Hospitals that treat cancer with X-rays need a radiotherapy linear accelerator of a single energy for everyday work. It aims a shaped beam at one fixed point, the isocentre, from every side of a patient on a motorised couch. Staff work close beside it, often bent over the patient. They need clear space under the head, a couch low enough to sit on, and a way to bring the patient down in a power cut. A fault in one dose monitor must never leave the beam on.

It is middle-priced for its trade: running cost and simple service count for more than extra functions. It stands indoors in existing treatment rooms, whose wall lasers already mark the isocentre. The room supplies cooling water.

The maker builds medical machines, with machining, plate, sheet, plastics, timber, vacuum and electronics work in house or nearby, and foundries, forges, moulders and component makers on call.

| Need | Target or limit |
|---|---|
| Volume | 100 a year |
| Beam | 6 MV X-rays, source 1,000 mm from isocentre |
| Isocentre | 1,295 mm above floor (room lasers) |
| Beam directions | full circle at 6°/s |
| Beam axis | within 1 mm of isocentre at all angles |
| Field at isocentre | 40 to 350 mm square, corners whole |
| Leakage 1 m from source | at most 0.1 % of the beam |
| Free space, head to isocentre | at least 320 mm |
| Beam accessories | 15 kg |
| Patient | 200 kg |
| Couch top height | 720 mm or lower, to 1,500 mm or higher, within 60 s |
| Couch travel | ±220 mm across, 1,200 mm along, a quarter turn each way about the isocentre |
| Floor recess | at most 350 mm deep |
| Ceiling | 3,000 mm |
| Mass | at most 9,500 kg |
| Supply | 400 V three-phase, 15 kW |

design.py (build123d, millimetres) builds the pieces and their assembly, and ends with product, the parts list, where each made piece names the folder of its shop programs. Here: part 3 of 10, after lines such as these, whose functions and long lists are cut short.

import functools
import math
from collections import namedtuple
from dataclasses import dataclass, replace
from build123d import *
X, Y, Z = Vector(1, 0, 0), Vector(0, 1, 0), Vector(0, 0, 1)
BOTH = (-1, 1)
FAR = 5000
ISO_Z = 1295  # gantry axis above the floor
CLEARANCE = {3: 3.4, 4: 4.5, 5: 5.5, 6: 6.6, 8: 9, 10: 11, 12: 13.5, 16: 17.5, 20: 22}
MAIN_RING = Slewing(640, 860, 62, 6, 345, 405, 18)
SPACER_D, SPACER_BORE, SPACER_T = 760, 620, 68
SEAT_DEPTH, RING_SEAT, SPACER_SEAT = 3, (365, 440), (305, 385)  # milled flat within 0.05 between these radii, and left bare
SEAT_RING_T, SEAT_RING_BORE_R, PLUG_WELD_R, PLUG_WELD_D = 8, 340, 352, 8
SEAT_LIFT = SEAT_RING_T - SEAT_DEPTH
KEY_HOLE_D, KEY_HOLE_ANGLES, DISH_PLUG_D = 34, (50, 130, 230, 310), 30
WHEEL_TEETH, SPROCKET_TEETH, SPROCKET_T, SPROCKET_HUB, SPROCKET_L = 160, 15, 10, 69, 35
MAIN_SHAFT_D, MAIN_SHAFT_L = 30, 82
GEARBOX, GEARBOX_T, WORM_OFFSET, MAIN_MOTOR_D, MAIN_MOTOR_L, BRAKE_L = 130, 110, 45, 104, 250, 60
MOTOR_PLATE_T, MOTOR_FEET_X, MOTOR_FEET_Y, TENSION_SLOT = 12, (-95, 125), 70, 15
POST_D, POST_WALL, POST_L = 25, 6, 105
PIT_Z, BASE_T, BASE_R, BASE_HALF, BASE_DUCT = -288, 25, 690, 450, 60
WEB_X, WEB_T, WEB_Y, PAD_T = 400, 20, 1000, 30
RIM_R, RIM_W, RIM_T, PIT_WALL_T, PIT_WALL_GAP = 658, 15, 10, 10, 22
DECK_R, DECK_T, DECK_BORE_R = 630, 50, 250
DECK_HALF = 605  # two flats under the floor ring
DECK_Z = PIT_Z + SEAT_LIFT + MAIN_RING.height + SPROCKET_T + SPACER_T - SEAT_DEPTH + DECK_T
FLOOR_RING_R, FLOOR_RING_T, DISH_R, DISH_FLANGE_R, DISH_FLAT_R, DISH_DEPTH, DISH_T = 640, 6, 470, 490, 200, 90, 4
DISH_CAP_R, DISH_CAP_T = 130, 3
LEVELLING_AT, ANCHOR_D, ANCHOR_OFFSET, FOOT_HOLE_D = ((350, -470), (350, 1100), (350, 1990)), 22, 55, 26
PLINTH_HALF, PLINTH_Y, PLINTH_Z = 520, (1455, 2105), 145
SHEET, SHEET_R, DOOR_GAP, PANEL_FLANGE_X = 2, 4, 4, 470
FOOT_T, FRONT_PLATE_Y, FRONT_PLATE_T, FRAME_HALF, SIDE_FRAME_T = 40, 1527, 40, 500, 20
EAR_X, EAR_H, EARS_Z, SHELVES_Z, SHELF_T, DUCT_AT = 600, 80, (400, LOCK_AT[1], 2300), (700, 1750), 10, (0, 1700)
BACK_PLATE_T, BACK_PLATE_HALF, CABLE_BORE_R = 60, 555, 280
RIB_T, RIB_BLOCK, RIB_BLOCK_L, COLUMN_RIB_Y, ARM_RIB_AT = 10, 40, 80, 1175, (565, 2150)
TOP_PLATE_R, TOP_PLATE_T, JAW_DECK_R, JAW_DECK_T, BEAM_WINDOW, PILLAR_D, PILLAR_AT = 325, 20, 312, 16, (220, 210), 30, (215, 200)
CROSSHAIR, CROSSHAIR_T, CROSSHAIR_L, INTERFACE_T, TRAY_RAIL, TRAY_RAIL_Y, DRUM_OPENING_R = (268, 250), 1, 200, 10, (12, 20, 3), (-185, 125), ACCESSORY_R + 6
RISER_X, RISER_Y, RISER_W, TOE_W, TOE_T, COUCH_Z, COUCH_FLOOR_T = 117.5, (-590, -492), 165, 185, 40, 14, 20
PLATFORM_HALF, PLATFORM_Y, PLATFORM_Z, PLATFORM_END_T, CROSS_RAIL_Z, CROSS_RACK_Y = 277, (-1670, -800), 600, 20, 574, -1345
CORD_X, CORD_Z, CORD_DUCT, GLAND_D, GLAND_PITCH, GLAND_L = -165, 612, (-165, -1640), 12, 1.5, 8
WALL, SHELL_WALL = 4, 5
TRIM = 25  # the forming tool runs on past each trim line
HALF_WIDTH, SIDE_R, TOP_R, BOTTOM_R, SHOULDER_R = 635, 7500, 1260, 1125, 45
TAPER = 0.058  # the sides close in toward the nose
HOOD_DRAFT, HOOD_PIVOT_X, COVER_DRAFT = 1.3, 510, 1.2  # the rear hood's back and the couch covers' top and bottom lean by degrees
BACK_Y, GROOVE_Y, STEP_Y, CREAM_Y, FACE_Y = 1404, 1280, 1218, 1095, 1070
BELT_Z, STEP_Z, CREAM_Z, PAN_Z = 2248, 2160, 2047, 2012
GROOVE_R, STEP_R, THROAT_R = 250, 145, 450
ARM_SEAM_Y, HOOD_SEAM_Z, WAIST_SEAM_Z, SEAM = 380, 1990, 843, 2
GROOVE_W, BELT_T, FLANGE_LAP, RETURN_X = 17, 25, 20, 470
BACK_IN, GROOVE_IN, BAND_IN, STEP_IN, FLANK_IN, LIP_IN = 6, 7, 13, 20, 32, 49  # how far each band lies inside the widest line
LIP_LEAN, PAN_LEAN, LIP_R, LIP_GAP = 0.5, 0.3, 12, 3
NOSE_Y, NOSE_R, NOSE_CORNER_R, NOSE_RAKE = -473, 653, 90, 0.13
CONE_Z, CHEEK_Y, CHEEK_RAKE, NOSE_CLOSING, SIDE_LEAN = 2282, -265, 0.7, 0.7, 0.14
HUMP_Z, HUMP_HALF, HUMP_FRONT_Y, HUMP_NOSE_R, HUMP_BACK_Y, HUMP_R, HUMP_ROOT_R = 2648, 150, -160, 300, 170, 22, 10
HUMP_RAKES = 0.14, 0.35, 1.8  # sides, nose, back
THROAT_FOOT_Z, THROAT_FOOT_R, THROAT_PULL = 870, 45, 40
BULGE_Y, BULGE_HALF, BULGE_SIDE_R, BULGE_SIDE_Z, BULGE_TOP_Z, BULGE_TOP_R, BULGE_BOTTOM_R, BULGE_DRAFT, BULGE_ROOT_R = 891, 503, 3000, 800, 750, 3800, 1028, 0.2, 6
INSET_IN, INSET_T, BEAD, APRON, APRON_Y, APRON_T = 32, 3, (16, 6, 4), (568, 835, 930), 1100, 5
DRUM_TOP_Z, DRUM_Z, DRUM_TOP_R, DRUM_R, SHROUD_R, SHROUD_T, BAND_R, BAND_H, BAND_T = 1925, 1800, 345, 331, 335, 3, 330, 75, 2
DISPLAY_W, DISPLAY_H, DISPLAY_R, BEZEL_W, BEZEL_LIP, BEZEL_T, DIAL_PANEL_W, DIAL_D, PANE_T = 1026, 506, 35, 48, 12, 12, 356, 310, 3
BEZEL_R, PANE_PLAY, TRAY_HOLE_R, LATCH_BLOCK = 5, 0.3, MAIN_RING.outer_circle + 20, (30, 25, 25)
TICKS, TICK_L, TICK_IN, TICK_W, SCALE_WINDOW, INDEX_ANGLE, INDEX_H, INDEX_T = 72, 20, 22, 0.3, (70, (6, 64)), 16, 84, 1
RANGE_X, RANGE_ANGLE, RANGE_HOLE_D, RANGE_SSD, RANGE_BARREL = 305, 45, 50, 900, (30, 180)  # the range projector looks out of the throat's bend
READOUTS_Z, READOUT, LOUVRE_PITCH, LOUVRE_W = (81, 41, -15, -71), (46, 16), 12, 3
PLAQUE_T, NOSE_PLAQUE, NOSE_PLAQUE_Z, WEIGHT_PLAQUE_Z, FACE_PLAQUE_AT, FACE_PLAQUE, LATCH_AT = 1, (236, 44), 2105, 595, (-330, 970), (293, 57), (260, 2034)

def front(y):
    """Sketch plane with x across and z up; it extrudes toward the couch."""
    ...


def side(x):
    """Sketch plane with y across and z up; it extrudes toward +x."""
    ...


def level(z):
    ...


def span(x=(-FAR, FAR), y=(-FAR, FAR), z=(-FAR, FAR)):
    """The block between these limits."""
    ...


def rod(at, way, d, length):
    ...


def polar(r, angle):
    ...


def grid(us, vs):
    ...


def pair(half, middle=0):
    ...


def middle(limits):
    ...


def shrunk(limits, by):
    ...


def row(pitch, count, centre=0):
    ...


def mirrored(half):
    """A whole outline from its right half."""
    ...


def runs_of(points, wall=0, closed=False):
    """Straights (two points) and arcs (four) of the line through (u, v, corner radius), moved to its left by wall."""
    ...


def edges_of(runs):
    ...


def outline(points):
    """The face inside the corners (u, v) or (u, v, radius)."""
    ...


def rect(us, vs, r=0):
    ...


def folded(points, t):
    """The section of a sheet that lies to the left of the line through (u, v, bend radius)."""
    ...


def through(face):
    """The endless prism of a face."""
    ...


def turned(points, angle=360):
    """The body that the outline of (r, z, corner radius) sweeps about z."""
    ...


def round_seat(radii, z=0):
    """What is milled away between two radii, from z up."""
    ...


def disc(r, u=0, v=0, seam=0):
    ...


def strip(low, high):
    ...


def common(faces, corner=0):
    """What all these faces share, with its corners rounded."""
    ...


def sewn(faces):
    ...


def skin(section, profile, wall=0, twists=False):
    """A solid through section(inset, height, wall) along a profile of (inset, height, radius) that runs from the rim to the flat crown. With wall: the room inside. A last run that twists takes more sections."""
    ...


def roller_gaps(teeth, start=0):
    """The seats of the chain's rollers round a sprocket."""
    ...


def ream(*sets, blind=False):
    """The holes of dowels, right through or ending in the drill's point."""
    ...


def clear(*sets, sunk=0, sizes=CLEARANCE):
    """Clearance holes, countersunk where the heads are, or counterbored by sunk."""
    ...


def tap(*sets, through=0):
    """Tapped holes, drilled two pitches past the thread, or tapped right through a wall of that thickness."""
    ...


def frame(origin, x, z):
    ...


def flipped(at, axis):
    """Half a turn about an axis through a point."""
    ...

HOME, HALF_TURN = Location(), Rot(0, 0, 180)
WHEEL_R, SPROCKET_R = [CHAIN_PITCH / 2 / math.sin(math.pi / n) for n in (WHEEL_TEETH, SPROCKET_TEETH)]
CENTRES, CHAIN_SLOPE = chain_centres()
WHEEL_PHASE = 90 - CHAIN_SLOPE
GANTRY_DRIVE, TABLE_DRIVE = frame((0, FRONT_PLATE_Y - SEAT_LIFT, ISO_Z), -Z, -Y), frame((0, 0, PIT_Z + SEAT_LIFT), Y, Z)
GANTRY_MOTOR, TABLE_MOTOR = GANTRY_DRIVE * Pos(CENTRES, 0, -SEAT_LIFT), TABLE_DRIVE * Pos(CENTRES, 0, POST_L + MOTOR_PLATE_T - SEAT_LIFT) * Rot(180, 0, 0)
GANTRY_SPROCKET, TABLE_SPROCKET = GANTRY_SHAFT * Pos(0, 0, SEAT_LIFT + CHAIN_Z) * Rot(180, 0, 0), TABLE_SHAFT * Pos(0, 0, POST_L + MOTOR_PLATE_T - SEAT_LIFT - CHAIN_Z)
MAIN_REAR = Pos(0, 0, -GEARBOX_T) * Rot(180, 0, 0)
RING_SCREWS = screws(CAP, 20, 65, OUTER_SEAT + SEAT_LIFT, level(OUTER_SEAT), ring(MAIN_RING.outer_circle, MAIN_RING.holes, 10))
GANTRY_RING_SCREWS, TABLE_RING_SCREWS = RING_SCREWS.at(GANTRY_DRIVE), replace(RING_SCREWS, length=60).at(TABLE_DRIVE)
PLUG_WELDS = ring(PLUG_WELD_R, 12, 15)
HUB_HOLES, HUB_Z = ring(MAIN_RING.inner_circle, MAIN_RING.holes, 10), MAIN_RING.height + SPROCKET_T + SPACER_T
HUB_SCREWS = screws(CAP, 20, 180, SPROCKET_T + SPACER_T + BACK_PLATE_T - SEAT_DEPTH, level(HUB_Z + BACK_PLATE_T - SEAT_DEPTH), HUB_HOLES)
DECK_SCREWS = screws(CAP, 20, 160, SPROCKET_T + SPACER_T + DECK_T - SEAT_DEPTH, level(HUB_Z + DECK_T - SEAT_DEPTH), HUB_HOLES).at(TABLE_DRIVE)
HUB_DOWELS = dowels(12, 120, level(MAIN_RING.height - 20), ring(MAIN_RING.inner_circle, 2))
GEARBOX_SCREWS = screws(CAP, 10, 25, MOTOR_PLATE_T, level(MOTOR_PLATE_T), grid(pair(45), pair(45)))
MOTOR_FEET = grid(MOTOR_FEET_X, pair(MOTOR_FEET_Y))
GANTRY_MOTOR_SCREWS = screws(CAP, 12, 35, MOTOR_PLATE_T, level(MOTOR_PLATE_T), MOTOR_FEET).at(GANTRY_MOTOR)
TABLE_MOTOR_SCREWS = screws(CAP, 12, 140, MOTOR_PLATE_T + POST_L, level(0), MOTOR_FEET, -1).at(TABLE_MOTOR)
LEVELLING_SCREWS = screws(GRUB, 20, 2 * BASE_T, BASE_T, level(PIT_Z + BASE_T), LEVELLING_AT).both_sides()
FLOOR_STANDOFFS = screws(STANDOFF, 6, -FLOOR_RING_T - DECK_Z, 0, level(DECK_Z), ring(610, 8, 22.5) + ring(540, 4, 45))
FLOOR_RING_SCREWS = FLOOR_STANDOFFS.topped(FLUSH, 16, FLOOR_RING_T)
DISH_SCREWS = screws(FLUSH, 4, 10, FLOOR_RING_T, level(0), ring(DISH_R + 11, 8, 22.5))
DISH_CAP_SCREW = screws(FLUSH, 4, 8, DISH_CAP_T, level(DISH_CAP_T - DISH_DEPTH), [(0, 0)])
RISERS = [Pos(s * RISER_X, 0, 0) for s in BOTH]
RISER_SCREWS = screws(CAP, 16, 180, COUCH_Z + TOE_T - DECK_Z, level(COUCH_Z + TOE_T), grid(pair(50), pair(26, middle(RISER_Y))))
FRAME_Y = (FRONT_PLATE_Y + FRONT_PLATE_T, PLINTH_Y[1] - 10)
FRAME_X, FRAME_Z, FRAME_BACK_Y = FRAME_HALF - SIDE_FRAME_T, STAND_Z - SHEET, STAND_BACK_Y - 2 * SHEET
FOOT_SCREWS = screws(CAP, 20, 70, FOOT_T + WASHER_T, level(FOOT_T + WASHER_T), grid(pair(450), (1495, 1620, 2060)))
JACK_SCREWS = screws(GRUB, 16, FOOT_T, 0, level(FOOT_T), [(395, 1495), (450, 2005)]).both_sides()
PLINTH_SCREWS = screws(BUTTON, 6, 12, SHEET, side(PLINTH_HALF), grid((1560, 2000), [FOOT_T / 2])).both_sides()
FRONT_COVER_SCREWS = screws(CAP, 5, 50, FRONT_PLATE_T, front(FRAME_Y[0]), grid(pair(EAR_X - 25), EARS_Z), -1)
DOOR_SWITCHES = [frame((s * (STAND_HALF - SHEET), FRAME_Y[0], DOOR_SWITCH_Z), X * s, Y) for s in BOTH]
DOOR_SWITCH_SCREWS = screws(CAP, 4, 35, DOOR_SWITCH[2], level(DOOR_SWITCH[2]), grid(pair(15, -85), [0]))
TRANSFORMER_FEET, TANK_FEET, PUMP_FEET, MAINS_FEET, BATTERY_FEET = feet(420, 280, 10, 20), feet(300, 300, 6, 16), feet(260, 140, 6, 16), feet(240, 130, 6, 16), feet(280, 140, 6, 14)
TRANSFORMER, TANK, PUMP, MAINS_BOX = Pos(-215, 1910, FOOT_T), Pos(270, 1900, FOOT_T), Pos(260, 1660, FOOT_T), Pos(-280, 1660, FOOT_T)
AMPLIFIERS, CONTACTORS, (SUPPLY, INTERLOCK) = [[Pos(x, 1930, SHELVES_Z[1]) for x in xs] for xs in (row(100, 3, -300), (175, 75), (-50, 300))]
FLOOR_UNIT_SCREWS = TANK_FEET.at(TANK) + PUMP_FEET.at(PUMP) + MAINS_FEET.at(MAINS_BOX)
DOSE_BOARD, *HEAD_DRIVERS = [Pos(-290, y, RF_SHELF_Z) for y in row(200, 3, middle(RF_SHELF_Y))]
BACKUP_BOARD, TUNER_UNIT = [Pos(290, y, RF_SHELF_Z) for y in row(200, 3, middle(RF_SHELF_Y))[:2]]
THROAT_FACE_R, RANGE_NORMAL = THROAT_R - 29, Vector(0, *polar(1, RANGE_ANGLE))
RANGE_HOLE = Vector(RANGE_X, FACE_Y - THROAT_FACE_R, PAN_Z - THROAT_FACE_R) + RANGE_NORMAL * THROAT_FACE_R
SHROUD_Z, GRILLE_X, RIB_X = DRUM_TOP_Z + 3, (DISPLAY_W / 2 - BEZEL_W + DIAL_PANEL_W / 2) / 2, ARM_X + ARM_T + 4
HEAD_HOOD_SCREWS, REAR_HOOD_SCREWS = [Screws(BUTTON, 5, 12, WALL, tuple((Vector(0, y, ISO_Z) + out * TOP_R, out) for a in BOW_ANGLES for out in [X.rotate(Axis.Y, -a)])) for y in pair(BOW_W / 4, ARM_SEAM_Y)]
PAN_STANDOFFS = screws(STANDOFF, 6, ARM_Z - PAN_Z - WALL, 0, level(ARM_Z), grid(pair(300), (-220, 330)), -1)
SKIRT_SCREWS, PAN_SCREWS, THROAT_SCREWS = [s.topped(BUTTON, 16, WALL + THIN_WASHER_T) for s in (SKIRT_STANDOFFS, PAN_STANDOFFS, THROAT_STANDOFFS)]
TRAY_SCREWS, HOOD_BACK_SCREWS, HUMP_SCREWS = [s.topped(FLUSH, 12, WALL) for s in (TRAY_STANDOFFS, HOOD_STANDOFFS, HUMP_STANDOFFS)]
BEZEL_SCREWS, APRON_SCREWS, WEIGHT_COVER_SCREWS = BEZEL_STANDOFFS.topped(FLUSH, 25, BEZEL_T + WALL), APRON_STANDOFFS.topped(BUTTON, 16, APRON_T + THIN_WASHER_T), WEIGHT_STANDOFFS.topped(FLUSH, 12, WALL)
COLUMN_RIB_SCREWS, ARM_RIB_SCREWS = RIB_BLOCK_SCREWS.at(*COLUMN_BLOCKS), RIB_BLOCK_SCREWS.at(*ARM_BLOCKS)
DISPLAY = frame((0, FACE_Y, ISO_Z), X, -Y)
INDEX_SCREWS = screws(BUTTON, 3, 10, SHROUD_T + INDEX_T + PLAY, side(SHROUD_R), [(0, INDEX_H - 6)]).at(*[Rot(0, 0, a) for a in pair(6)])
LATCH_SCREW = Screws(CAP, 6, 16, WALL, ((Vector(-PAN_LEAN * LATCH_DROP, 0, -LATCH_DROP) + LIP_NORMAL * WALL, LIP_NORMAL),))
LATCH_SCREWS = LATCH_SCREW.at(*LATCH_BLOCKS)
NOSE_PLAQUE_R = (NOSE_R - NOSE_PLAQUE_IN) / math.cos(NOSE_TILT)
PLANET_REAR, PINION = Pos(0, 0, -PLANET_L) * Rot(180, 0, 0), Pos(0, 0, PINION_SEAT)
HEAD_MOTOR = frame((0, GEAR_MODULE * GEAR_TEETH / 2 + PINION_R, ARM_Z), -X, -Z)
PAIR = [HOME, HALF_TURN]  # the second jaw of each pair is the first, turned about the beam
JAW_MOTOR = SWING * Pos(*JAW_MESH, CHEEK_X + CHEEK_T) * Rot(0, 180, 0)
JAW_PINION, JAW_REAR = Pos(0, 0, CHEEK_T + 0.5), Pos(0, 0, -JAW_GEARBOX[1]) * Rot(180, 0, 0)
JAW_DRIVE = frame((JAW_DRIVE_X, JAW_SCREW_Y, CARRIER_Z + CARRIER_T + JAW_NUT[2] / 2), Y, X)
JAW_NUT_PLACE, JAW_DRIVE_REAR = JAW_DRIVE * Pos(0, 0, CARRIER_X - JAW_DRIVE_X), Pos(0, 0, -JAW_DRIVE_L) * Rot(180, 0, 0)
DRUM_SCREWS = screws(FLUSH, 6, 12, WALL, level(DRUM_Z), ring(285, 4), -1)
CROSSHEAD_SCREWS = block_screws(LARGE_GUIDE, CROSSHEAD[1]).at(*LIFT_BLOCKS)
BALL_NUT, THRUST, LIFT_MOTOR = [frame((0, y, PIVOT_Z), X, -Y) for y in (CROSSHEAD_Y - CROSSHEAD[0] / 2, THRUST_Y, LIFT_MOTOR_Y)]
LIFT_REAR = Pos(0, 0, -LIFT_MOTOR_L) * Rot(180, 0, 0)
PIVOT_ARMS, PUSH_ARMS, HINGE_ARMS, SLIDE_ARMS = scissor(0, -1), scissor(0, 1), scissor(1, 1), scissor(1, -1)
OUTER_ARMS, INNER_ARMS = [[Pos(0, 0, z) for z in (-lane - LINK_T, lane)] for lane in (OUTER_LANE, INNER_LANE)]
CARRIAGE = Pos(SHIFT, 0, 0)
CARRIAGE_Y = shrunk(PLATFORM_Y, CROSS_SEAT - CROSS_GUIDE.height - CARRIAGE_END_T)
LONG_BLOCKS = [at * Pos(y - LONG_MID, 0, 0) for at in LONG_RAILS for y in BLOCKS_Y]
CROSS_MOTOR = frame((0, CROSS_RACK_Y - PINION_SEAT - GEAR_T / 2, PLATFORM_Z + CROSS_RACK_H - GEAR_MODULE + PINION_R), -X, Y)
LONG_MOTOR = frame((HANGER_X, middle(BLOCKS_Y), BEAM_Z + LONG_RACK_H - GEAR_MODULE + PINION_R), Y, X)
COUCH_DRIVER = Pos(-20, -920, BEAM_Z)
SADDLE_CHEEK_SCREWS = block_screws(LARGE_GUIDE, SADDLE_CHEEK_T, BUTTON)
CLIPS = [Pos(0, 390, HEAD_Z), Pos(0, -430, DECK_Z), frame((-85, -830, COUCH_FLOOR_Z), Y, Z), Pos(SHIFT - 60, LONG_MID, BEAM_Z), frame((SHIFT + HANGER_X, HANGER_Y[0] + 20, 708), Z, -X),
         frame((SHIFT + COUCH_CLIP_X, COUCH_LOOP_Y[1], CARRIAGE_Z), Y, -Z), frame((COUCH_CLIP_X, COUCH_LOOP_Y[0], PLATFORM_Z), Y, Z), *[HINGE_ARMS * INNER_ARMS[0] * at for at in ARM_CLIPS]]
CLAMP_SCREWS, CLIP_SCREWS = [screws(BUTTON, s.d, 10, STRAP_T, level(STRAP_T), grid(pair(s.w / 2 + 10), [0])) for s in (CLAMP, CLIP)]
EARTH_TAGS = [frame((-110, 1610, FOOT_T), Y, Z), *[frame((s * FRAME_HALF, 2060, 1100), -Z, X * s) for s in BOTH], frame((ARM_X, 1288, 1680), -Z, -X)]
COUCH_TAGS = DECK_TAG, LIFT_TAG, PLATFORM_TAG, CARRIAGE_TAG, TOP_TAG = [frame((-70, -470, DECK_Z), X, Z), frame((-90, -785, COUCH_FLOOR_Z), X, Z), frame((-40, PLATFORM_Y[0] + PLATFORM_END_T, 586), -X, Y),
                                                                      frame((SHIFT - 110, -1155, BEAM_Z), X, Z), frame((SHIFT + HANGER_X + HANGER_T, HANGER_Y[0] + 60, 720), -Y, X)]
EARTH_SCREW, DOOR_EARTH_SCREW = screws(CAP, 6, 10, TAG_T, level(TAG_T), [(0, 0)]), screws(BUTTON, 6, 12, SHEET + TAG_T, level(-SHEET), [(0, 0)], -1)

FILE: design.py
GLAND = frame((CORD_X, CARRIAGE_Y[0], CORD_Z), X, -Y)

# Like pieces, gathered
MAIN_MOTORS, SPROCKETS = [GANTRY_MOTOR, TABLE_MOTOR], [GANTRY_SPROCKET, TABLE_SPROCKET]
PLANETS = [HEAD_MOTOR, CARRIAGE * CROSS_MOTOR, CARRIAGE * LONG_MOTOR]
FEEDBACK = [*[at * MAIN_REAR for at in MAIN_MOTORS], *[at * PLANET_REAR for at in PLANETS], *[at * JAW_MOTOR * JAW_REAR for at in PAIR], *[at * JAW_DRIVE * JAW_DRIVE_REAR for at in PAIR], LIFT_MOTOR * LIFT_REAR]
BOARDS = [INTERLOCK, DOSE_BOARD, *HEAD_DRIVERS, CARRIAGE * COUCH_DRIVER, BACKUP_BOARD]
OUTER_PLACES = [pair_at * at for pair_at in (PIVOT_ARMS, SLIDE_ARMS) for at in OUTER_ARMS]
BLOCK_SCREWS = CROSSHEAD_SCREWS + SADDLE_CHEEK_SCREWS.at(*LONG_BLOCKS).at(CARRIAGE)
ENDS = [HOME, flipped((0, middle(PLATFORM_Y), 0), Z)]

# ---------------------------------------------------------------- gantry covers


def half_width(y, z):
    """The gantry's widest line: an arc in front view, tapered in plan."""
    return HALF_WIDTH - SIDE_R + math.sqrt(SIDE_R**2 - (z - ISO_Z) ** 2) - TAPER * max(GROOVE_Y - y, 0)


def lens(side_in, round_in, corner):
    """The gantry's outline in front view."""
    flanks = [disc(SIDE_R - side_in, s * (HALF_WIDTH - SIDE_R), ISO_Z, 90) for s in BOTH]
    crown = (disc(TOP_R - round_in, 0, ISO_Z) & strip(ISO_Z - 1, FAR)).faces()[0]
    keel = disc(BOTTOM_R - round_in, 0, ISO_Z)
    return common([(crown + keel).faces()[0], *flanks], corner)


@functools.cache
def back_body(wall, hood=False):
    """The gantry's back; the hood runs on along the arm, the trays end at the groove."""
    def section(inset, y, wall):
        behind = y > GROOVE_Y + 1
        return (front(y) * lens(inset, inset if behind or not hood else wall, SHOULDER_R - wall)).rotate(Axis((HOOD_PIVOT_X, y, 0), Z), -HOOD_DRAFT * hood * behind)

    start = ARM_SEAM_Y - TRIM
    rim = [(TAPER * (GROOVE_Y - start), start), (0, GROOVE_Y)] if hood else [(-BACK_IN * TRIM / (BACK_Y - GROOVE_Y), GROOVE_Y - TRIM)]
    return skin(section, [*rim, (BACK_IN, BACK_Y, 16), (100, BACK_Y)], wall)


def groove_line():
    """The edge of what a side shell fills, in side view."""
    return Wire(edges_of(runs_of([(ARM_SEAM_Y - TRIM, BELT_Z), (GROOVE_Y, BELT_Z, GROOVE_R), (GROOVE_Y, HOOD_SEAM_Z - TRIM)])))


@functools.cache
def make_right_rear_hood():
    """In two halves so that it leaves the tool."""
    with BuildPart() as hood:
        add(back_body(0, hood=True) & span(x=(SEAM / 2, FAR), y=(ARM_SEAM_Y + SEAM / 2, FAR), z=(HOOD_SEAM_Z + SEAM, FAR)))
        add([back_body(WALL, hood=True), through(side(0) * outline([(0, 0), (GROOVE_Y, 0), (GROOVE_Y, BELT_Z, GROOVE_R), (0, BELT_Z)]))], mode=Mode.SUBTRACT)
        clear(REAR_HOOD_SCREWS, HOOD_BACK_SCREWS)
    return hood.part


def make_left_rear_hood():
    with BuildPart() as hood:
        add(make_right_rear_hood().mirror(Plane.YZ))
    return hood.part


@functools.cache
def make_right_rear_tray():
    with BuildPart() as tray:
        add(back_body(0) & span(x=(SEAM / 2, FAR), y=(GROOVE_Y + 1, FAR), z=(0, HOOD_SEAM_Z - SEAM)))
        add(back_body(WALL), mode=Mode.SUBTRACT)
        add(rod((0, GROOVE_Y, ISO_Z), Y, 2 * TRAY_HOLE_R, 200), mode=Mode.SUBTRACT)
        clear(TRAY_SCREWS)
    return tray.part


def make_left_rear_tray():
    with BuildPart() as tray:
        add(make_right_rear_tray().mirror(Plane.YZ))
    return tray.part


def head_plan(cheek_in, rear_in, nose_in, nose_r, corner):
    """The head from above: two sides, set in by so much at the cheek and at the arm's seam, and a round nose."""
    cheek, rear = Vector(half_width(CHEEK_Y, BELT_Z) - cheek_in, CHEEK_Y), Vector(half_width(ARM_SEAM_Y, BELT_Z) - rear_in, ARM_SEAM_Y)
    ends = [cheek + (rear - cheek) * ((y - CHEEK_Y) / (ARM_SEAM_Y - CHEEK_Y)) for y in (NOSE_Y - 50, ARM_SEAM_Y + 180 - rear_in)]
    centre = NOSE_Y + nose_in + nose_r
    return common([outline(mirrored([(p.X, p.Y) for p in ends])), (disc(nose_r, 0, centre, 90) + strip(centre, FAR)).faces()[0]], corner)


def hump_body(wall):
    def plan(z):
        drop = HUMP_Z - z
        half, nose, back = [rake * drop - wall * math.hypot(1, rake) for rake in HUMP_RAKES]
        centre = HUMP_FRONT_Y + HUMP_NOSE_R
        sides = outline(mirrored([(HUMP_HALF + half, -FAR), (HUMP_HALF + half, HUMP_BACK_Y + back)]))
        return (level(z) * common([sides, (disc(HUMP_NOSE_R + nose, 0, centre, 90) + strip(centre, FAR)).faces()[0]])).outer_wire()

    hump = Solid.make_loft([plan(HUMP_Z - 135 - 2 * wall), plan(HUMP_Z - wall)], ruled=True)
    return hump.fillet(HUMP_R - wall, hump.edges() - hump.faces().sort_by(Axis.Z)[0].edges())


@functools.cache
def hood_body(wall):
    """Belt, raked nose and cheeks under the gantry's crown, with the hump over the gun."""
    def section(inset, z, wall):
        rear_in = (z - BELT_Z) * SIDE_LEAN + wall
        return level(z) * head_plan(CHEEK_RAKE * inset + 0.27 * wall, rear_in, inset, NOSE_R - NOSE_CLOSING * inset - (1 - NOSE_CLOSING) * wall, NOSE_CORNER_R - wall)

    top = ISO_Z + TOP_R + 15
    cone = skin(section, [(-2, BELT_Z - TRIM), (2, CONE_Z, 14), (2 + top - CONE_Z, top), (top, top)], wall, twists=True)
    body = (cone & rod((0, -FAR / 2, ISO_Z), Y, 2 * (TOP_R - wall), FAR).rotate(Axis((0, 0, ISO_Z), Y), 90)).solid()
    crown = [f for f in body.faces().filter_by(GeomType.CYLINDER) if abs(f.radius - TOP_R) < 2 * WALL]
    body, hump = body.fillet(SHOULDER_R - wall, crown[0].edges()), hump_body(wall)
    hood = (body + hump).solid()
    return hood.fillet(HUMP_ROOT_R + wall, [e for e in hood.edges() if max(part.shell().distance_to(e @ 0.5) for part in (body.solid(), hump.solid())) < 0.01])


def make_head_hood():
    with BuildPart() as hood:
        add(hood_body(0) & span(y=(-FAR, ARM_SEAM_Y - SEAM / 2), z=(BELT_Z, FAR)))
        add(hood_body(WALL), mode=Mode.SUBTRACT)
        clear(HEAD_HOOD_SCREWS, HUMP_SCREWS)
    return hood.part


def skirt_section(inset, z, wall):
    nose_in = inset + NOSE_RAKE * max(BELT_Z - 45 - z, 0)
    return level(z) * head_plan(inset, inset, nose_in, NOSE_R - inset, NOSE_CORNER_R - wall)


@functools.cache
def skirt_body(wall):
    profile = [(1.5, BELT_Z + TRIM), (2.5, BELT_Z - 28, 20), (BAND_IN, STEP_Z, 16), (STEP_IN, STEP_Z - 7, 10), (FLANK_IN + 2, CREAM_Z, 12), (200, CREAM_Z)]
    return skin(skirt_section, profile, wall)


def skirt_openings():
    """For the collimator, and for the pan's front standoffs."""
    r = TOP_PLATE_R + 12
    return [(disc(r) + rect(pair(r), (0, ARM_SEAM_Y + 50))).faces()[0], *[disc(8, p.X, p.Y) for p, _ in PAN_STANDOFFS.seats if p.Y < 0]]


def make_head_skirt():
    with BuildPart() as skirt:
        add(skirt_body(0) & span(y=(-FAR, ARM_SEAM_Y - SEAM / 2), z=(0, BELT_Z - GROOVE_W)))
        add(skirt_body(WALL), mode=Mode.SUBTRACT)
        add([through(opening) for opening in skirt_openings()], mode=Mode.SUBTRACT)
        clear(SKIRT_SCREWS)
    return skirt.part


def make_belt_strip():
    """Bonded inside the skirt's rim; it is the floor of the groove under the hood."""
    with BuildPart() as belt:
        with BuildSketch(level(BELT_Z - BELT_T)):
            add(head_plan(GROOVE_IN - 0.4, GROOVE_IN - 0.4, GROOVE_IN - 0.4, NOSE_R - GROOVE_IN + 0.4, NOSE_CORNER_R - WALL))
            add(head_plan(35, 35, 35, NOSE_R - 35, NOSE_CORNER_R - 30), mode=Mode.SUBTRACT)
            add(strip(ARM_SEAM_Y - SEAM / 2, FAR), mode=Mode.SUBTRACT)
        extrude(amount=BELT_T)
    return belt.part


@functools.cache
def pan_body(wall):
    rise = CREAM_Z - PAN_Z
    return skin(skirt_section, [(LIP_IN - TRIM * PAN_LEAN, CREAM_Z + TRIM), (LIP_IN + rise * PAN_LEAN, PAN_Z, LIP_R), (200, PAN_Z)], wall)


def make_head_pan():
    with BuildPart() as pan:
        add(pan_body(0) & span(y=(-FAR, ARM_SEAM_Y - SEAM / 2), z=(0, CREAM_Z - 0.5)))
        add(pan_body(WALL), mode=Mode.SUBTRACT)
        add(rod((0, 0, PAN_Z - 1), Z, 2 * SHROUD_R + 0.2, 2 * WALL), mode=Mode.SUBTRACT)
        clear(PAN_SCREWS, LATCH_SCREWS)
    return pan.part


GUIDES = ((GROOVE_Y, BELT_Z, GROOVE_R), (STEP_Y, STEP_Z, STEP_R), (CREAM_Y, CREAM_Z, THROAT_R))  # groove, step and throat's edge in side view


def guide_line(guide, toward, inset, foot, tip):
    """A line on the gantry's right side, up the column from foot, round the corner and along the arm to tip; toward moves it to the throat."""
    y, z, r = guide
    drop = half_width(y, z - toward) - half_width(y, BELT_Z)

    def point(py, pz, angle):
        return Vector(half_width(py, pz) - inset - drop * math.sin(math.radians(angle)) ** 2, py, pz)

    corner = [point(y - r + u, z - r + v, a) for a in range(0, 91, 10) for u, v in [polar(r - toward, a)]]
    column = Edge.make_three_point_arc(point(y - toward, foot, 0), point(y - toward, ISO_Z, 0), corner[0])
    arm = Edge.make_line(corner[-1], point(tip, z - toward, 90))
    return [column, Edge.make_spline(corner, tangents=[column % 1, arm % 0]), arm]


@functools.cache
def flank_body(tool=False):
    """A side shell's wall: hidden flange, groove, band, step, flank, curled edge and hidden return. With tool: what lies under it."""
    profile = [(-FLANGE_LAP, GROOVE_IN), (GROOVE_W, GROOVE_IN, 10), (28, 2, 16), (100, BAND_IN, 16), (107, STEP_IN, 10), (200, FLANK_IN + 1, 15), (204, 200)]
    outer, inner = runs_of(profile), runs_of(profile, SHELL_WALL)
    if tool:
        inner[0][0] -= Vector(12, 0)
        runs = inner + runs_of([tuple(inner[-1][1])[:2], (-50, 200), tuple(inner[0][0])[:2]])
    else:
        runs = outer + [[outer[-1][1], inner[-1][1]]] + [run[::-1] for run in inner[::-1]] + [[inner[0][0], outer[0][0]]]
    foot, tip = WAIST_SEAM_Z + SEAM - TRIM * tool, ARM_SEAM_Y + SEAM / 2 - TRIM * tool
    lines = [[guide_line(GUIDES[k], p.X - 100 * k, p.Y, foot, tip) for p in run for k in [max(round(p.X / 100), 0)]] for run in runs]
    faces = [f for run in lines for f in Shell.make_loft([Wire(line) for line in run], ruled=len(run) == 2).faces()]
    for end in (Plane.XY.offset(foot), front(tip)):
        faces.append(Face(Wire([e for f in faces for e in f.edges() if all(abs(end.to_local_coords(e @ t).Z) < 1e-3 for t in (0, 1))])))
    return sewn(faces)


def flange_edge():
    return Wire(guide_line(GUIDES[0], -FLANGE_LAP, 0, WAIST_SEAM_Z - 10, ARM_SEAM_Y - 10))


@functools.cache
def make_right_side_shell():
    with BuildPart() as shell:
        add(flank_body() & span(x=(RETURN_X, FAR)))
    return shell.part


def make_left_side_shell():
    with BuildPart() as shell:
        add(make_right_side_shell().mirror(Plane.YZ))
    return shell.part


THROAT_FRAME = Plane((0, FACE_Y, THROAT_FOOT_Z), x_dir=X, z_dir=(0, *polar(1, 180 + THROAT_PULL)))  # the throat panel is pressed along this plane's z


@functools.cache
def throat_body(wall):
    """The grey panel from under the display round to the arm, with its lip."""
    lean, back = wall * math.hypot(1, LIP_LEAN), 60 + 3 * wall
    foot, tip = THROAT_FOOT_Z - 90, ARM_SEAM_Y - 90
    levels = [guide_line(GUIDES[2], s, LIP_IN + LIP_LEAN * s + lean, foot, tip) for s in (-back, 45)]
    lips = [[Wire([e]) for e in line] for line in levels]
    lips = [lips[0], lips[1], [w.mirror(Plane.YZ) for w in lips[1]], [w.mirror(Plane.YZ) for w in lips[0]], lips[0]]
    faces = [Shell.make_loft([a[k], b[k]], ruled=True).face() for a, b in zip(lips, lips[1:]) for k in range(3)]
    for end in (level(foot), front(tip)):
        faces.append(Face(Wire([e for f in faces for e in f.edges() if all(abs(end.to_local_coords(e @ t).Z) < 1e-3 for t in (0, 1))])))
    sole = THROAT_FOOT_Z + lean
    face = outline([(FACE_Y + wall, sole + LIP_LEAN * (CREAM_Y - FACE_Y - wall)), (FACE_Y + wall, PAN_Z + wall, THROAT_FACE_R + wall), (tip + 20 + wall, PAN_Z + wall), (tip + 20 + wall, 3000), (CREAM_Y + 100, 3000), (CREAM_Y + 100, sole - LIP_LEAN * 100)])
    body = (sewn(faces) & through(side(0) * face)).solid()
    corners = [e for e in body.edges() if abs(e.center().X) > 500 and max((e @ t).Z for t in (0, 1)) < THROAT_FOOT_Z + 40]
    body = body.fillet(THROAT_FOOT_R - wall, corners)
    show = [f for f in body.faces() if abs(f.center().X) < 1 and f.geom_type != GeomType.BSPLINE and f.area > 1e5 and (abs(f.center().Y - FACE_Y - wall) < 1 or abs(f.center().Z - PAN_Z - wall) < 1 or f.geom_type == GeomType.CYLINDER)]
    return body.fillet(LIP_R - wall, [e for f in show for e in f.edges() if abs(e.center().X) > 500 or e.center().Z < THROAT_FOOT_Z + 30])


def throat_edge():
    """The throat panel's right edge, seen along its pull."""
    def flat(p):
        return Vector(*tuple(THROAT_FRAME.to_local_coords(p))[:2])

    edge = Wire(guide_line(GUIDES[2], 1, LIP_IN + LIP_LEAN, THROAT_FOOT_Z + THROAT_FOOT_R + 8, ARM_SEAM_Y + 30))
    points = [flat(edge @ (k / 40)) for k in range(41)]
    sole = flat(Vector(points[0].X - THROAT_FOOT_R - 12, CREAM_Y - 1, THROAT_FOOT_Z + LIP_LEAN))
    corner = flat(Vector(points[0].X - 18, CREAM_Y - 1, THROAT_FOOT_Z + 16))
    end = Vector(points[-1].X - 3, flat(Vector(0, ARM_SEAM_Y + SEAM / 2, PAN_Z)).Y)
    return [Edge.make_three_point_arc(sole, corner, points[0]), Edge.make_spline(points), Edge.make_line(points[-1], end)]


def throat_trim():
    right = throat_edge()
    ends = [Edge.make_line(p, (-p.X, p.Y)) for p in (right[0] @ 0, right[-1] @ 1)]
    return Face(Wire([*right, *ends, *[e.mirror(Plane.YZ) for e in right]]))


THROAT_OPENINGS = [(DISPLAY * Pos(x, 0, 0), d) for x, d in ((-GRILLE_X, 240), (0, DIAL_D + 20), (GRILLE_X, 240))]  # behind the dial and the two grilles


def make_throat_panel():
    into = THROAT_FRAME.location.inverse()
    with BuildPart() as panel:
        add((throat_body(0) - throat_body(WALL)).moved(into))
        add(through(throat_trim()), mode=Mode.INTERSECT)
        add(through(side(0) * outline([(0, 0), (CREAM_Y - LIP_GAP, 0), (CREAM_Y - LIP_GAP, CREAM_Z - LIP_GAP, THROAT_R - LIP_GAP), (0, CREAM_Z - LIP_GAP)])).moved(into), mode=Mode.INTERSECT)
        add([into * at * rod((0, 0, 1), -Z, d, 2 * WALL) for at, d in THROAT_OPENINGS], mode=Mode.SUBTRACT)
        add(into * rod(RANGE_HOLE - RANGE_NORMAL * WALL, RANGE_NORMAL, RANGE_HOLE_D, 3 * WALL), mode=Mode.SUBTRACT)
        clear(BEZEL_SCREWS.at(into), THROAT_SCREWS.at(into))
    return panel.part


def bulge_plan(grow, corner):
    """The front of the counterweight's bulge, grown by so much."""
    sides = [disc(BULGE_SIDE_R + grow, s * (BULGE_HALF - BULGE_SIDE_R), BULGE_SIDE_Z, 90) for s in BOTH]
    return common([disc(BULGE_BOTTOM_R + grow, 0, ISO_Z, 90), disc(BULGE_TOP_R + grow, 0, BULGE_TOP_Z - BULGE_TOP_R, -90), *sides], corner)


@functools.cache
def weight_cover_body(wall):
    def base(inset, y, wall):
        taper = TAPER * (GROOVE_Y - y)
        return front(y) * lens(inset + taper, inset + taper / 2, SHOULDER_R - wall)

    def bulge(inset, y, wall):
        return front(y) * bulge_plan(-inset, 22 - inset)

    tray = skin(base, [(2, GROOVE_Y + TRIM), (2.5, GROOVE_Y - 28, 20), (BAND_IN, STEP_Y, 16), (STEP_IN, STEP_Y - 7, 10), (FLANK_IN + 1, CREAM_Y, 14), (200, CREAM_Y)], wall)
    reach = CREAM_Y + 20 - BULGE_Y
    nose = skin(bulge, [(-BULGE_DRAFT * reach, CREAM_Y + 20), (0, BULGE_Y, 14), (100, BULGE_Y)], wall)
    body = (tray + nose).solid()
    root = next(f for f in body.faces().filter_by(Plane.XZ) if f.inner_wires()).inner_wires()[0]
    return body.fillet(BULGE_ROOT_R + wall, root.edges())


def make_weight_cover():
    with BuildPart() as cover:
        add(weight_cover_body(0) & span(y=(0, GROOVE_Y - 8), z=(0, WAIST_SEAM_Z)))
        add(weight_cover_body(WALL), mode=Mode.SUBTRACT)
        clear(WEIGHT_COVER_SCREWS)
    return cover.part


def make_weight_inset():
    with BuildPart() as inset:
        with BuildSketch():
            add(bulge_plan(-INSET_IN, 6))
        extrude(amount=INSET_T)
    return inset.part


def bead_outlines():
    return bulge_plan(BEAD[0] - INSET_IN, 6 + BEAD[0]), bulge_plan(0.5 - INSET_IN, 6.5)


def make_weight_bead():
    """It frames the inset."""
    outside, inside = bead_outlines()
    with BuildPart() as bead:
        with BuildSketch():
            add(outside)
            add(inside, mode=Mode.SUBTRACT)
        extrude(amount=BEAD[1])
        fillet(bead.faces().sort_by(Axis.Z)[-1].edges(), BEAD[2])
    return bead.part


@functools.cache
def drum_body(wall):
    lean = (DRUM_TOP_R - DRUM_R) / (DRUM_TOP_Z - DRUM_Z)
    return skin(lambda inset, z, wall: level(z) * disc(DRUM_TOP_R - inset), [(-TRIM * lean, DRUM_TOP_Z + TRIM), (DRUM_TOP_R - DRUM_R, DRUM_Z, 14), (100, DRUM_Z)], wall)


def make_collimator_drum():
    """A cover on screws of its own; it comes off over the accessory frame, which stays in place."""
    with BuildPart() as drum:
        add(drum_body(0) & span(z=(0, DRUM_TOP_Z)))
        add(drum_body(WALL), mode=Mode.SUBTRACT)
        add(through(disc(DRUM_OPENING_R)), mode=Mode.SUBTRACT)
        clear(DRUM_SCREWS)
    return drum.part


def make_drum_ledge():
    """Bonded into the drum's rim; it carries the angle scale."""
    with BuildPart() as ledge:
        with BuildSketch():
            Circle(DRUM_TOP_R - WALL - 0.5)
            Circle(BAND_R - 10, mode=Mode.SUBTRACT)
        extrude(amount=WALL)
    return ledge.part


def make_collimator_scale():
    """A rolled band with a tick at every fifth degree."""
    with BuildPart() as band:
        with BuildSketch():
            Circle(BAND_R)
            Circle(BAND_R - BAND_T, mode=Mode.SUBTRACT)
        extrude(amount=BAND_H)
        with Locations((0, 0, BAND_H - TICK_IN)), PolarLocations(BAND_R, TICKS, 180 / TICKS):
            Box(2 * TICK_W, TICK_W, TICK_L, mode=Mode.SUBTRACT)
    return band.part


def make_collimator_shroud():
    """Fixed to the pan; the scale is read in its two windows."""
    with BuildPart() as shroud:
        with BuildSketch():
            Circle(SHROUD_R)
            Circle(SHROUD_R - SHROUD_T, mode=Mode.SUBTRACT)
        extrude(amount=PAN_Z + WALL - SHROUD_Z)
        add(through(side(0) * rect(pair(SCALE_WINDOW[0] / 2), SCALE_WINDOW[1])), mode=Mode.SUBTRACT)
        clear(INDEX_SCREWS.at(*PAIR))
    return shroud.part


def make_scale_index():
    """A clear pane behind each window, with the line that the scale is read by."""
    r = SHROUD_R - SHROUD_T
    with BuildPart() as pane:
        add(turned([(r - INDEX_T, 0), (r, 0), (r, INDEX_H), (r - INDEX_T, INDEX_H)], INDEX_ANGLE))
        with Locations((0, 0, INDEX_H / 2)), PolarLocations(r, 1, INDEX_ANGLE / 2):
            Box(2 * TICK_W, TICK_W, 2 * TICK_L, mode=Mode.SUBTRACT)
        clear(INDEX_SCREWS.at(Rot(0, 0, INDEX_ANGLE / 2)))
    return pane.part


def make_apron():
    """Closes the face between the throat panel and the counterweight cover."""
    with BuildPart() as apron:
        with BuildSketch(front(APRON_Y + APRON_T)):
            add(rect(pair(APRON[0]), APRON[1:]))
        extrude(amount=APRON_T)
        clear(APRON_SCREWS)
    return apron.part


def shell_rib(plane, room):
    """A rib's outline: what lies inside the side shell within that room."""
    return plane.to_local_coords((plane * room & flank_body(tool=True)).faces()[0])

def make_column_rib():
    with BuildPart() as rib:
        with BuildSketch(level(ISO_Z - RIB_T / 2)):
            add(shell_rib(level(ISO_Z - RIB_T / 2), rect((RIB_X, HALF_WIDTH), pair(60, COLUMN_RIB_Y))))
            add(rect((RIB_X, RIB_X + 60), pair(60, COLUMN_RIB_Y)))
        extrude(amount=RIB_T)
        clear(COLUMN_RIB_SCREWS)
    return rib.part


def make_arm_rib():
    y, z = ARM_RIB_AT
    with BuildPart() as rib:
        with BuildSketch(front(y + RIB_T / 2)):
            add(shell_rib(front(y - RIB_T / 2), rect((RIB_X, HALF_WIDTH), pair(60, z))))
        extrude(amount=RIB_T)
        clear(ARM_RIB_SCREWS)
    return rib.part


def make_latch_block():
    """Bonded under the skirt, with a face that leans as the pan's lip does."""
    depth, width, height = LATCH_BLOCK
    with BuildPart() as block:
        with BuildSketch(front(width / 2)):
            Polygon((0, 0), (-depth, 0), (-depth, -height), (-height * PAN_LEAN, -height), align=None)
        extrude(amount=width)
        tap(LATCH_SCREW)
    return block.part


def pane_outline(grow=0):
    inset = BEZEL_W - BEZEL_LIP - grow
    return rect(pair(DISPLAY_W / 2 - inset), pair(DISPLAY_H / 2 - inset), 10 + grow)


def bezel_outlines():
    return [rect(pair(DISPLAY_W / 2 - inset), pair(DISPLAY_H / 2 - inset), r) for inset, r in ((0, DISPLAY_R), (BEZEL_W, 12))]


def make_display_bezel():
    outside, window = bezel_outlines()
    with BuildPart() as bezel:
        with BuildSketch():
            add(outside)
            add(window, mode=Mode.SUBTRACT)
        extrude(amount=BEZEL_T)
        fillet(bezel.faces().sort_by(Axis.Z)[-1].edges(), BEZEL_R)
        extrude(pane_outline(PANE_PLAY), PANE_T, mode=Mode.SUBTRACT)
        clear(BEZEL_SCREWS.within(DISPLAY))
    return bezel.part


def make_display_grille():
    with BuildPart() as grille:
        with BuildSketch():
            add(pane_outline() & rect((DIAL_PANEL_W / 2 + 0.2, FAR), pair(FAR)))
            with Locations((GRILLE_X, 0)), GridLocations(132, LOUVRE_PITCH, 2, 33):
                Rectangle(126, LOUVRE_W, mode=Mode.SUBTRACT)
        extrude(amount=PANE_T)
    return grille.part


def make_dial_mask():
    with BuildPart() as mask:
        with BuildSketch():
            add(pane_outline() & rect(pair(DIAL_PANEL_W / 2), pair(FAR)))
            Circle(DIAL_D / 2 + 0.1, mode=Mode.SUBTRACT)
        extrude(amount=PANE_T)
    return mask.part


def make_dial():
    """Windows for the four readouts and, above them, for the gantry's angle scale."""
    with BuildPart() as dial:
        with BuildSketch():
            Circle(DIAL_D / 2)
            add(common([(disc(DIAL_D / 2 - 5) - disc(DIAL_D / 2 - 30)).faces()[0], outline([(0, 0), polar(200, 74), polar(200, 106)])]), mode=Mode.SUBTRACT)
            with Locations([(0, z) for z in READOUTS_Z]):
                Rectangle(READOUT[0] + 0.4, READOUT[1] + 0.4, mode=Mode.SUBTRACT)
        extrude(amount=PANE_T)
    return dial.part


def make_face_plaque():
    with BuildPart() as plaque:
        with BuildSketch():
            RectangleRounded(*FACE_PLAQUE, 3)
        extrude(amount=PLAQUE_T)
    return plaque.part


def make_weight_plaque():
    with BuildPart() as plaque:
        with BuildSketch():
            add(common([bulge_plan(-INSET_IN - 2, 6), disc(ISO_Z - WEIGHT_PLAQUE_Z, 0, ISO_Z), outline(mirrored([(118, WEIGHT_PLAQUE_Z - 20), (134, BULGE_TOP_Z)]))], 3))
        extrude(amount=PLAQUE_T)
    return plaque.part


def make_nose_plaque():
    """Rolled to the skirt's curve."""
    width, height = NOSE_PLAQUE
    with BuildPart() as plaque:
        add(turned([(NOSE_PLAQUE_R, -height / 2), (NOSE_PLAQUE_R + PLAQUE_T, -height / 2), (NOSE_PLAQUE_R + PLAQUE_T, height / 2), (NOSE_PLAQUE_R, height / 2)], math.degrees(width / NOSE_PLAQUE_R)))
    return plaque.part


# ---------------------------------------------------------------- chain drives, base frame and turntable


def make_seat_ring():
    """The pad under a fixed ring. It is welded to the frame round its rim and through its small holes, and milled afterwards"""
    with BuildPart() as pad:
        with BuildSketch(level(-SEAT_LIFT)):
            Circle(RING_SEAT[1] - SEAT_DEPTH)
            Circle(SEAT_RING_BORE_R, mode=Mode.SUBTRACT)
            with Locations(PLUG_WELDS):
                Circle(PLUG_WELD_D / 2, mode=Mode.SUBTRACT)
        extrude(amount=SEAT_RING_T)
        add(round_seat(RING_SEAT), mode=Mode.SUBTRACT)
        clear(RING_SCREWS)
    return pad.part


def make_bearing_spacer():
    with BuildPart() as spacer:
        with BuildSketch(level(HUB_Z - SPACER_T)):
            Circle(SPACER_D / 2)
            Circle(SPACER_BORE / 2, mode=Mode.SUBTRACT)
        extrude(amount=SPACER_T)
        clear(HUB_SCREWS)
        ream(HUB_DOWELS)
    return spacer.part


def key_holes():
    """Turning the axis brings them over each screw of the fixed ring, so that these are tightened again with the machine built."""
    return [disc(KEY_HOLE_D / 2, *polar(MAIN_RING.outer_circle, a)) for a in KEY_HOLE_ANGLES]


def make_chain_wheel():
    with BuildPart() as wheel:
        with BuildSketch(level(MAIN_RING.height)):
            Circle(round(WHEEL_R + 5))
            Circle(MAIN_RING.bore / 2, mode=Mode.SUBTRACT)
            add([*roller_gaps(WHEEL_TEETH, WHEEL_PHASE), *key_holes()], mode=Mode.SUBTRACT)
        extrude(amount=SPROCKET_T)
        clear(HUB_SCREWS)
        ream(HUB_DOWELS)
    return wheel.part


def make_motor_plate():
    """Its slots let the gearmotor slide to tension the chain."""
    with BuildPart() as plate:
        with BuildSketch():
            add(rect(shrunk(MOTOR_FEET_X, -28), pair(MOTOR_FEET_Y + 25), 12))
            Circle(MAIN_SHAFT_D, mode=Mode.SUBTRACT)
            with Locations(MOTOR_FEET):
                SlotCenterToCenter(TENSION_SLOT, CLEARANCE[12], mode=Mode.SUBTRACT)
        extrude(amount=MOTOR_PLATE_T)
        clear(GEARBOX_SCREWS)
    return plate.part


def make_motor_post():
    with BuildPart() as post:
        with BuildSketch():
            Circle(POST_D / 2)
            Circle(POST_D / 2 - POST_WALL, mode=Mode.SUBTRACT)
        extrude(amount=POST_L)
    return post.part


def make_base_plate():
    """It is levelled on six screws, anchored beside each and grouted. The duct leads the couch's cables under the bearing. The turntable's drive stands on its tail, under a hatch in the building's floor"""
    with BuildPart() as plate:
        with BuildSketch(level(PIT_Z - BASE_T)):
            Circle(BASE_R)
            add(rect(pair(BASE_HALF), (0, PLINTH_Y[1]), 30))
            Circle(DECK_BORE_R, mode=Mode.SUBTRACT)
            add([rect(pair(BASE_DUCT / 2), (0, WEB_Y + 100)), rect(pair(BASE_HALF - 150), (WEB_Y + 50, PLINTH_Y[1] - 150), 60)], mode=Mode.SUBTRACT)
            with Locations([(p.X, p.Y + ANCHOR_OFFSET) for p, _ in LEVELLING_SCREWS.seats]):
                Circle(ANCHOR_D / 2, mode=Mode.SUBTRACT)
        extrude(amount=BASE_T)
        tap(TABLE_RING_SCREWS, TABLE_MOTOR_SCREWS, LEVELLING_SCREWS, through=BASE_T)
    return plate.part


def make_base_web():
    with BuildPart() as web:
        with BuildSketch(side(0)):
            add(outline([(WEB_Y, PIT_Z), (PLINTH_Y[1] - 20, PIT_Z), (PLINTH_Y[1] - 20, -PAD_T), (PLINTH_Y[0] - 60, -PAD_T), (WEB_Y, PIT_Z + 60)]))
            with Locations(grid(row(240, 3, 1700), [(PIT_Z - PAD_T) / 2])):  # for the grout
                Circle(50, mode=Mode.SUBTRACT)
        extrude(amount=WEB_T)
    return web.part


def stand_footprint():
    """Inside the plinth, with the duct that brings in cables and hoses."""
    half, (near, far) = PLINTH_HALF - SHEET, shrunk(PLINTH_Y, SHEET)
    return rect(pair(half), (near, far), 12) - rect(pair(70, DUCT_AT[0]), pair(50, DUCT_AT[1]), 30)


def make_stand_pad():
    with BuildPart() as pad:
        with BuildSketch(level(-PAD_T)):
            add(stand_footprint())
        extrude(amount=PAD_T)
        tap(FOOT_SCREWS, through=PAD_T)
    return pad.part


def make_pit_wall():
    """Open toward the stand, where the chain passes."""
    with BuildPart() as wall:
        add(turned([(RIM_R - PIT_WALL_T, PIT_Z), (RIM_R, PIT_Z), (RIM_R, -RIM_T), (RIM_R - PIT_WALL_T, -RIM_T)], 360 - 2 * PIT_WALL_GAP))
    return wall.part


def make_floor_rim():
    with BuildPart() as rim:
        with BuildSketch():
            Circle(RIM_R)
            Circle(RIM_R - RIM_W, mode=Mode.SUBTRACT)
        extrude(amount=-RIM_T)
    return rim.part


def make_turntable_deck():
    with BuildPart() as deck:
        with BuildSketch(level(DECK_Z - DECK_T)):
            Circle(DECK_R)
            Rectangle(2 * DECK_HALF, FAR, mode=Mode.INTERSECT)
            Circle(DECK_BORE_R, mode=Mode.SUBTRACT)
        extrude(amount=DECK_T)
        add(TABLE_DRIVE * round_seat(SPACER_SEAT, HUB_Z - SEAT_DEPTH), mode=Mode.SUBTRACT)
        add([TABLE_DRIVE * through(hole) for hole in key_holes()], mode=Mode.SUBTRACT)
        clear(DECK_SCREWS)
        ream(HUB_DOWELS.at(TABLE_DRIVE))
        tap(RISER_SCREWS.at(*RISERS), FLOOR_STANDOFFS, CLIP_SCREWS.at(CLIPS[1]), EARTH_SCREW.at(DECK_TAG))
    return deck.part


def make_floor_ring():
    with BuildPart() as cover:
        with BuildSketch(level(-FLOOR_RING_T)):
            Circle(FLOOR_RING_R)
            Circle(DISH_R, mode=Mode.SUBTRACT)
            add(rect(pair(RISER_X + RISER_W / 2 + 3), (-FAR, RISER_Y[1] + 3), 6), mode=Mode.SUBTRACT)
        extrude(amount=FLOOR_RING_T)
        clear(FLOOR_RING_SCREWS, DISH_SCREWS)
    return cover.part


DISH_PROFILE = [(0, -DISH_DEPTH), (DISH_FLAT_R, -DISH_DEPTH, 400), (DISH_R - 2, -FLOOR_RING_T, 15), (DISH_FLANGE_R, -FLOOR_RING_T)]
DISH_SLOPE = math.atan2(DISH_DEPTH - FLOOR_RING_T, DISH_PROFILE[2][0] - DISH_FLAT_R)
DISH_PLUG = Rot(0, 0, 90 + KEY_HOLE_ANGLES[2]) * Pos(MAIN_RING.outer_circle, 0, (MAIN_RING.outer_circle - DISH_FLAT_R) * math.tan(DISH_SLOPE) - DISH_DEPTH) * Rot(0, -math.degrees(DISH_SLOPE), 0)  # over a key hole


def make_floor_dish():
    """The head dips into it when the gantry is inverted."""
    with BuildPart() as dish:
        with BuildSketch(Plane.XZ):
            add(folded(DISH_PROFILE[::-1], DISH_T))
        revolve(axis=Axis.Z)
        add(DISH_PLUG * rod((0, 0, DISH_T), -Z, DISH_PLUG_D, 3 * DISH_T), mode=Mode.SUBTRACT)
        tap(DISH_SCREWS, DISH_CAP_SCREW, through=DISH_T)
    return dish.part


def make_dish_plug():
    r = DISH_PLUG_D / 2
    with BuildPart() as stopper:
        add(turned([(0, -DISH_T - 3), (r - 1, -DISH_T - 3), (r + 0.7, -DISH_T - 0.1), (r, -DISH_T - 0.1), (r, 0.1), (r + 2, 0.1), (r + 1, 1), (0, 1)]))
    return stopper.part


def make_dish_cap():
    """Its screw marks the turntable's axis."""
    with BuildPart() as cap:
        with BuildSketch(level(-DISH_DEPTH)):
            Circle(DISH_CAP_R)
        extrude(amount=DISH_CAP_T)
        clear(DISH_CAP_SCREW)
    return cap.part


# ---------------------------------------------------------------- stand


def make_stand_foot():
    """Jack screws and wide holes let the gantry's axis be set over the turntable's; the foot is then shimmed and screwed down."""
    with BuildPart() as foot:
        with BuildSketch():
            add(stand_footprint())
            with Locations([(p.X, p.Y) for p, _ in FOOT_SCREWS.seats]):
                Circle(FOOT_HOLE_D / 2, mode=Mode.SUBTRACT)
        extrude(amount=FOOT_T)
        tap(JACK_SCREWS, through=FOOT_T)
        tap(PLINTH_SCREWS, FLOOR_UNIT_SCREWS, TRANSFORMER_FEET.at(TRANSFORMER), EARTH_SCREW.at(EARTH_TAGS[0]))
    return foot.part


def make_stand_front_plate():
    """It carries the main bearing. The gearmotor passes through the lower window; the ears hold the front covers."""
    motor_z = round(ISO_Z - CENTRES)
    with BuildPart() as plate:
        with BuildSketch(front(FRAME_Y[0])):
            add(rect(pair(FRAME_HALF), (FOOT_T, FRAME_Z)))
            add([rect(pair(EAR_X), pair(EAR_H / 2, z)) for z in EARS_Z])
            add(disc(CABLE_BORE_R + 30, 0, ISO_Z), mode=Mode.SUBTRACT)
            add(rect((-GEARBOX / 2 - 8, 400), (motor_z - 108, motor_z + 76), 12), mode=Mode.SUBTRACT)
            add(rect(pair(360), (1880, 2420), 80), mode=Mode.SUBTRACT)
        extrude(amount=FRONT_PLATE_T)
        clear(FRONT_COVER_SCREWS)
        tap(GANTRY_RING_SCREWS, GANTRY_MOTOR_SCREWS, through=FRONT_PLATE_T)
        tap(DOOR_SWITCH_SCREWS.at(*DOOR_SWITCHES))
    return plate.part
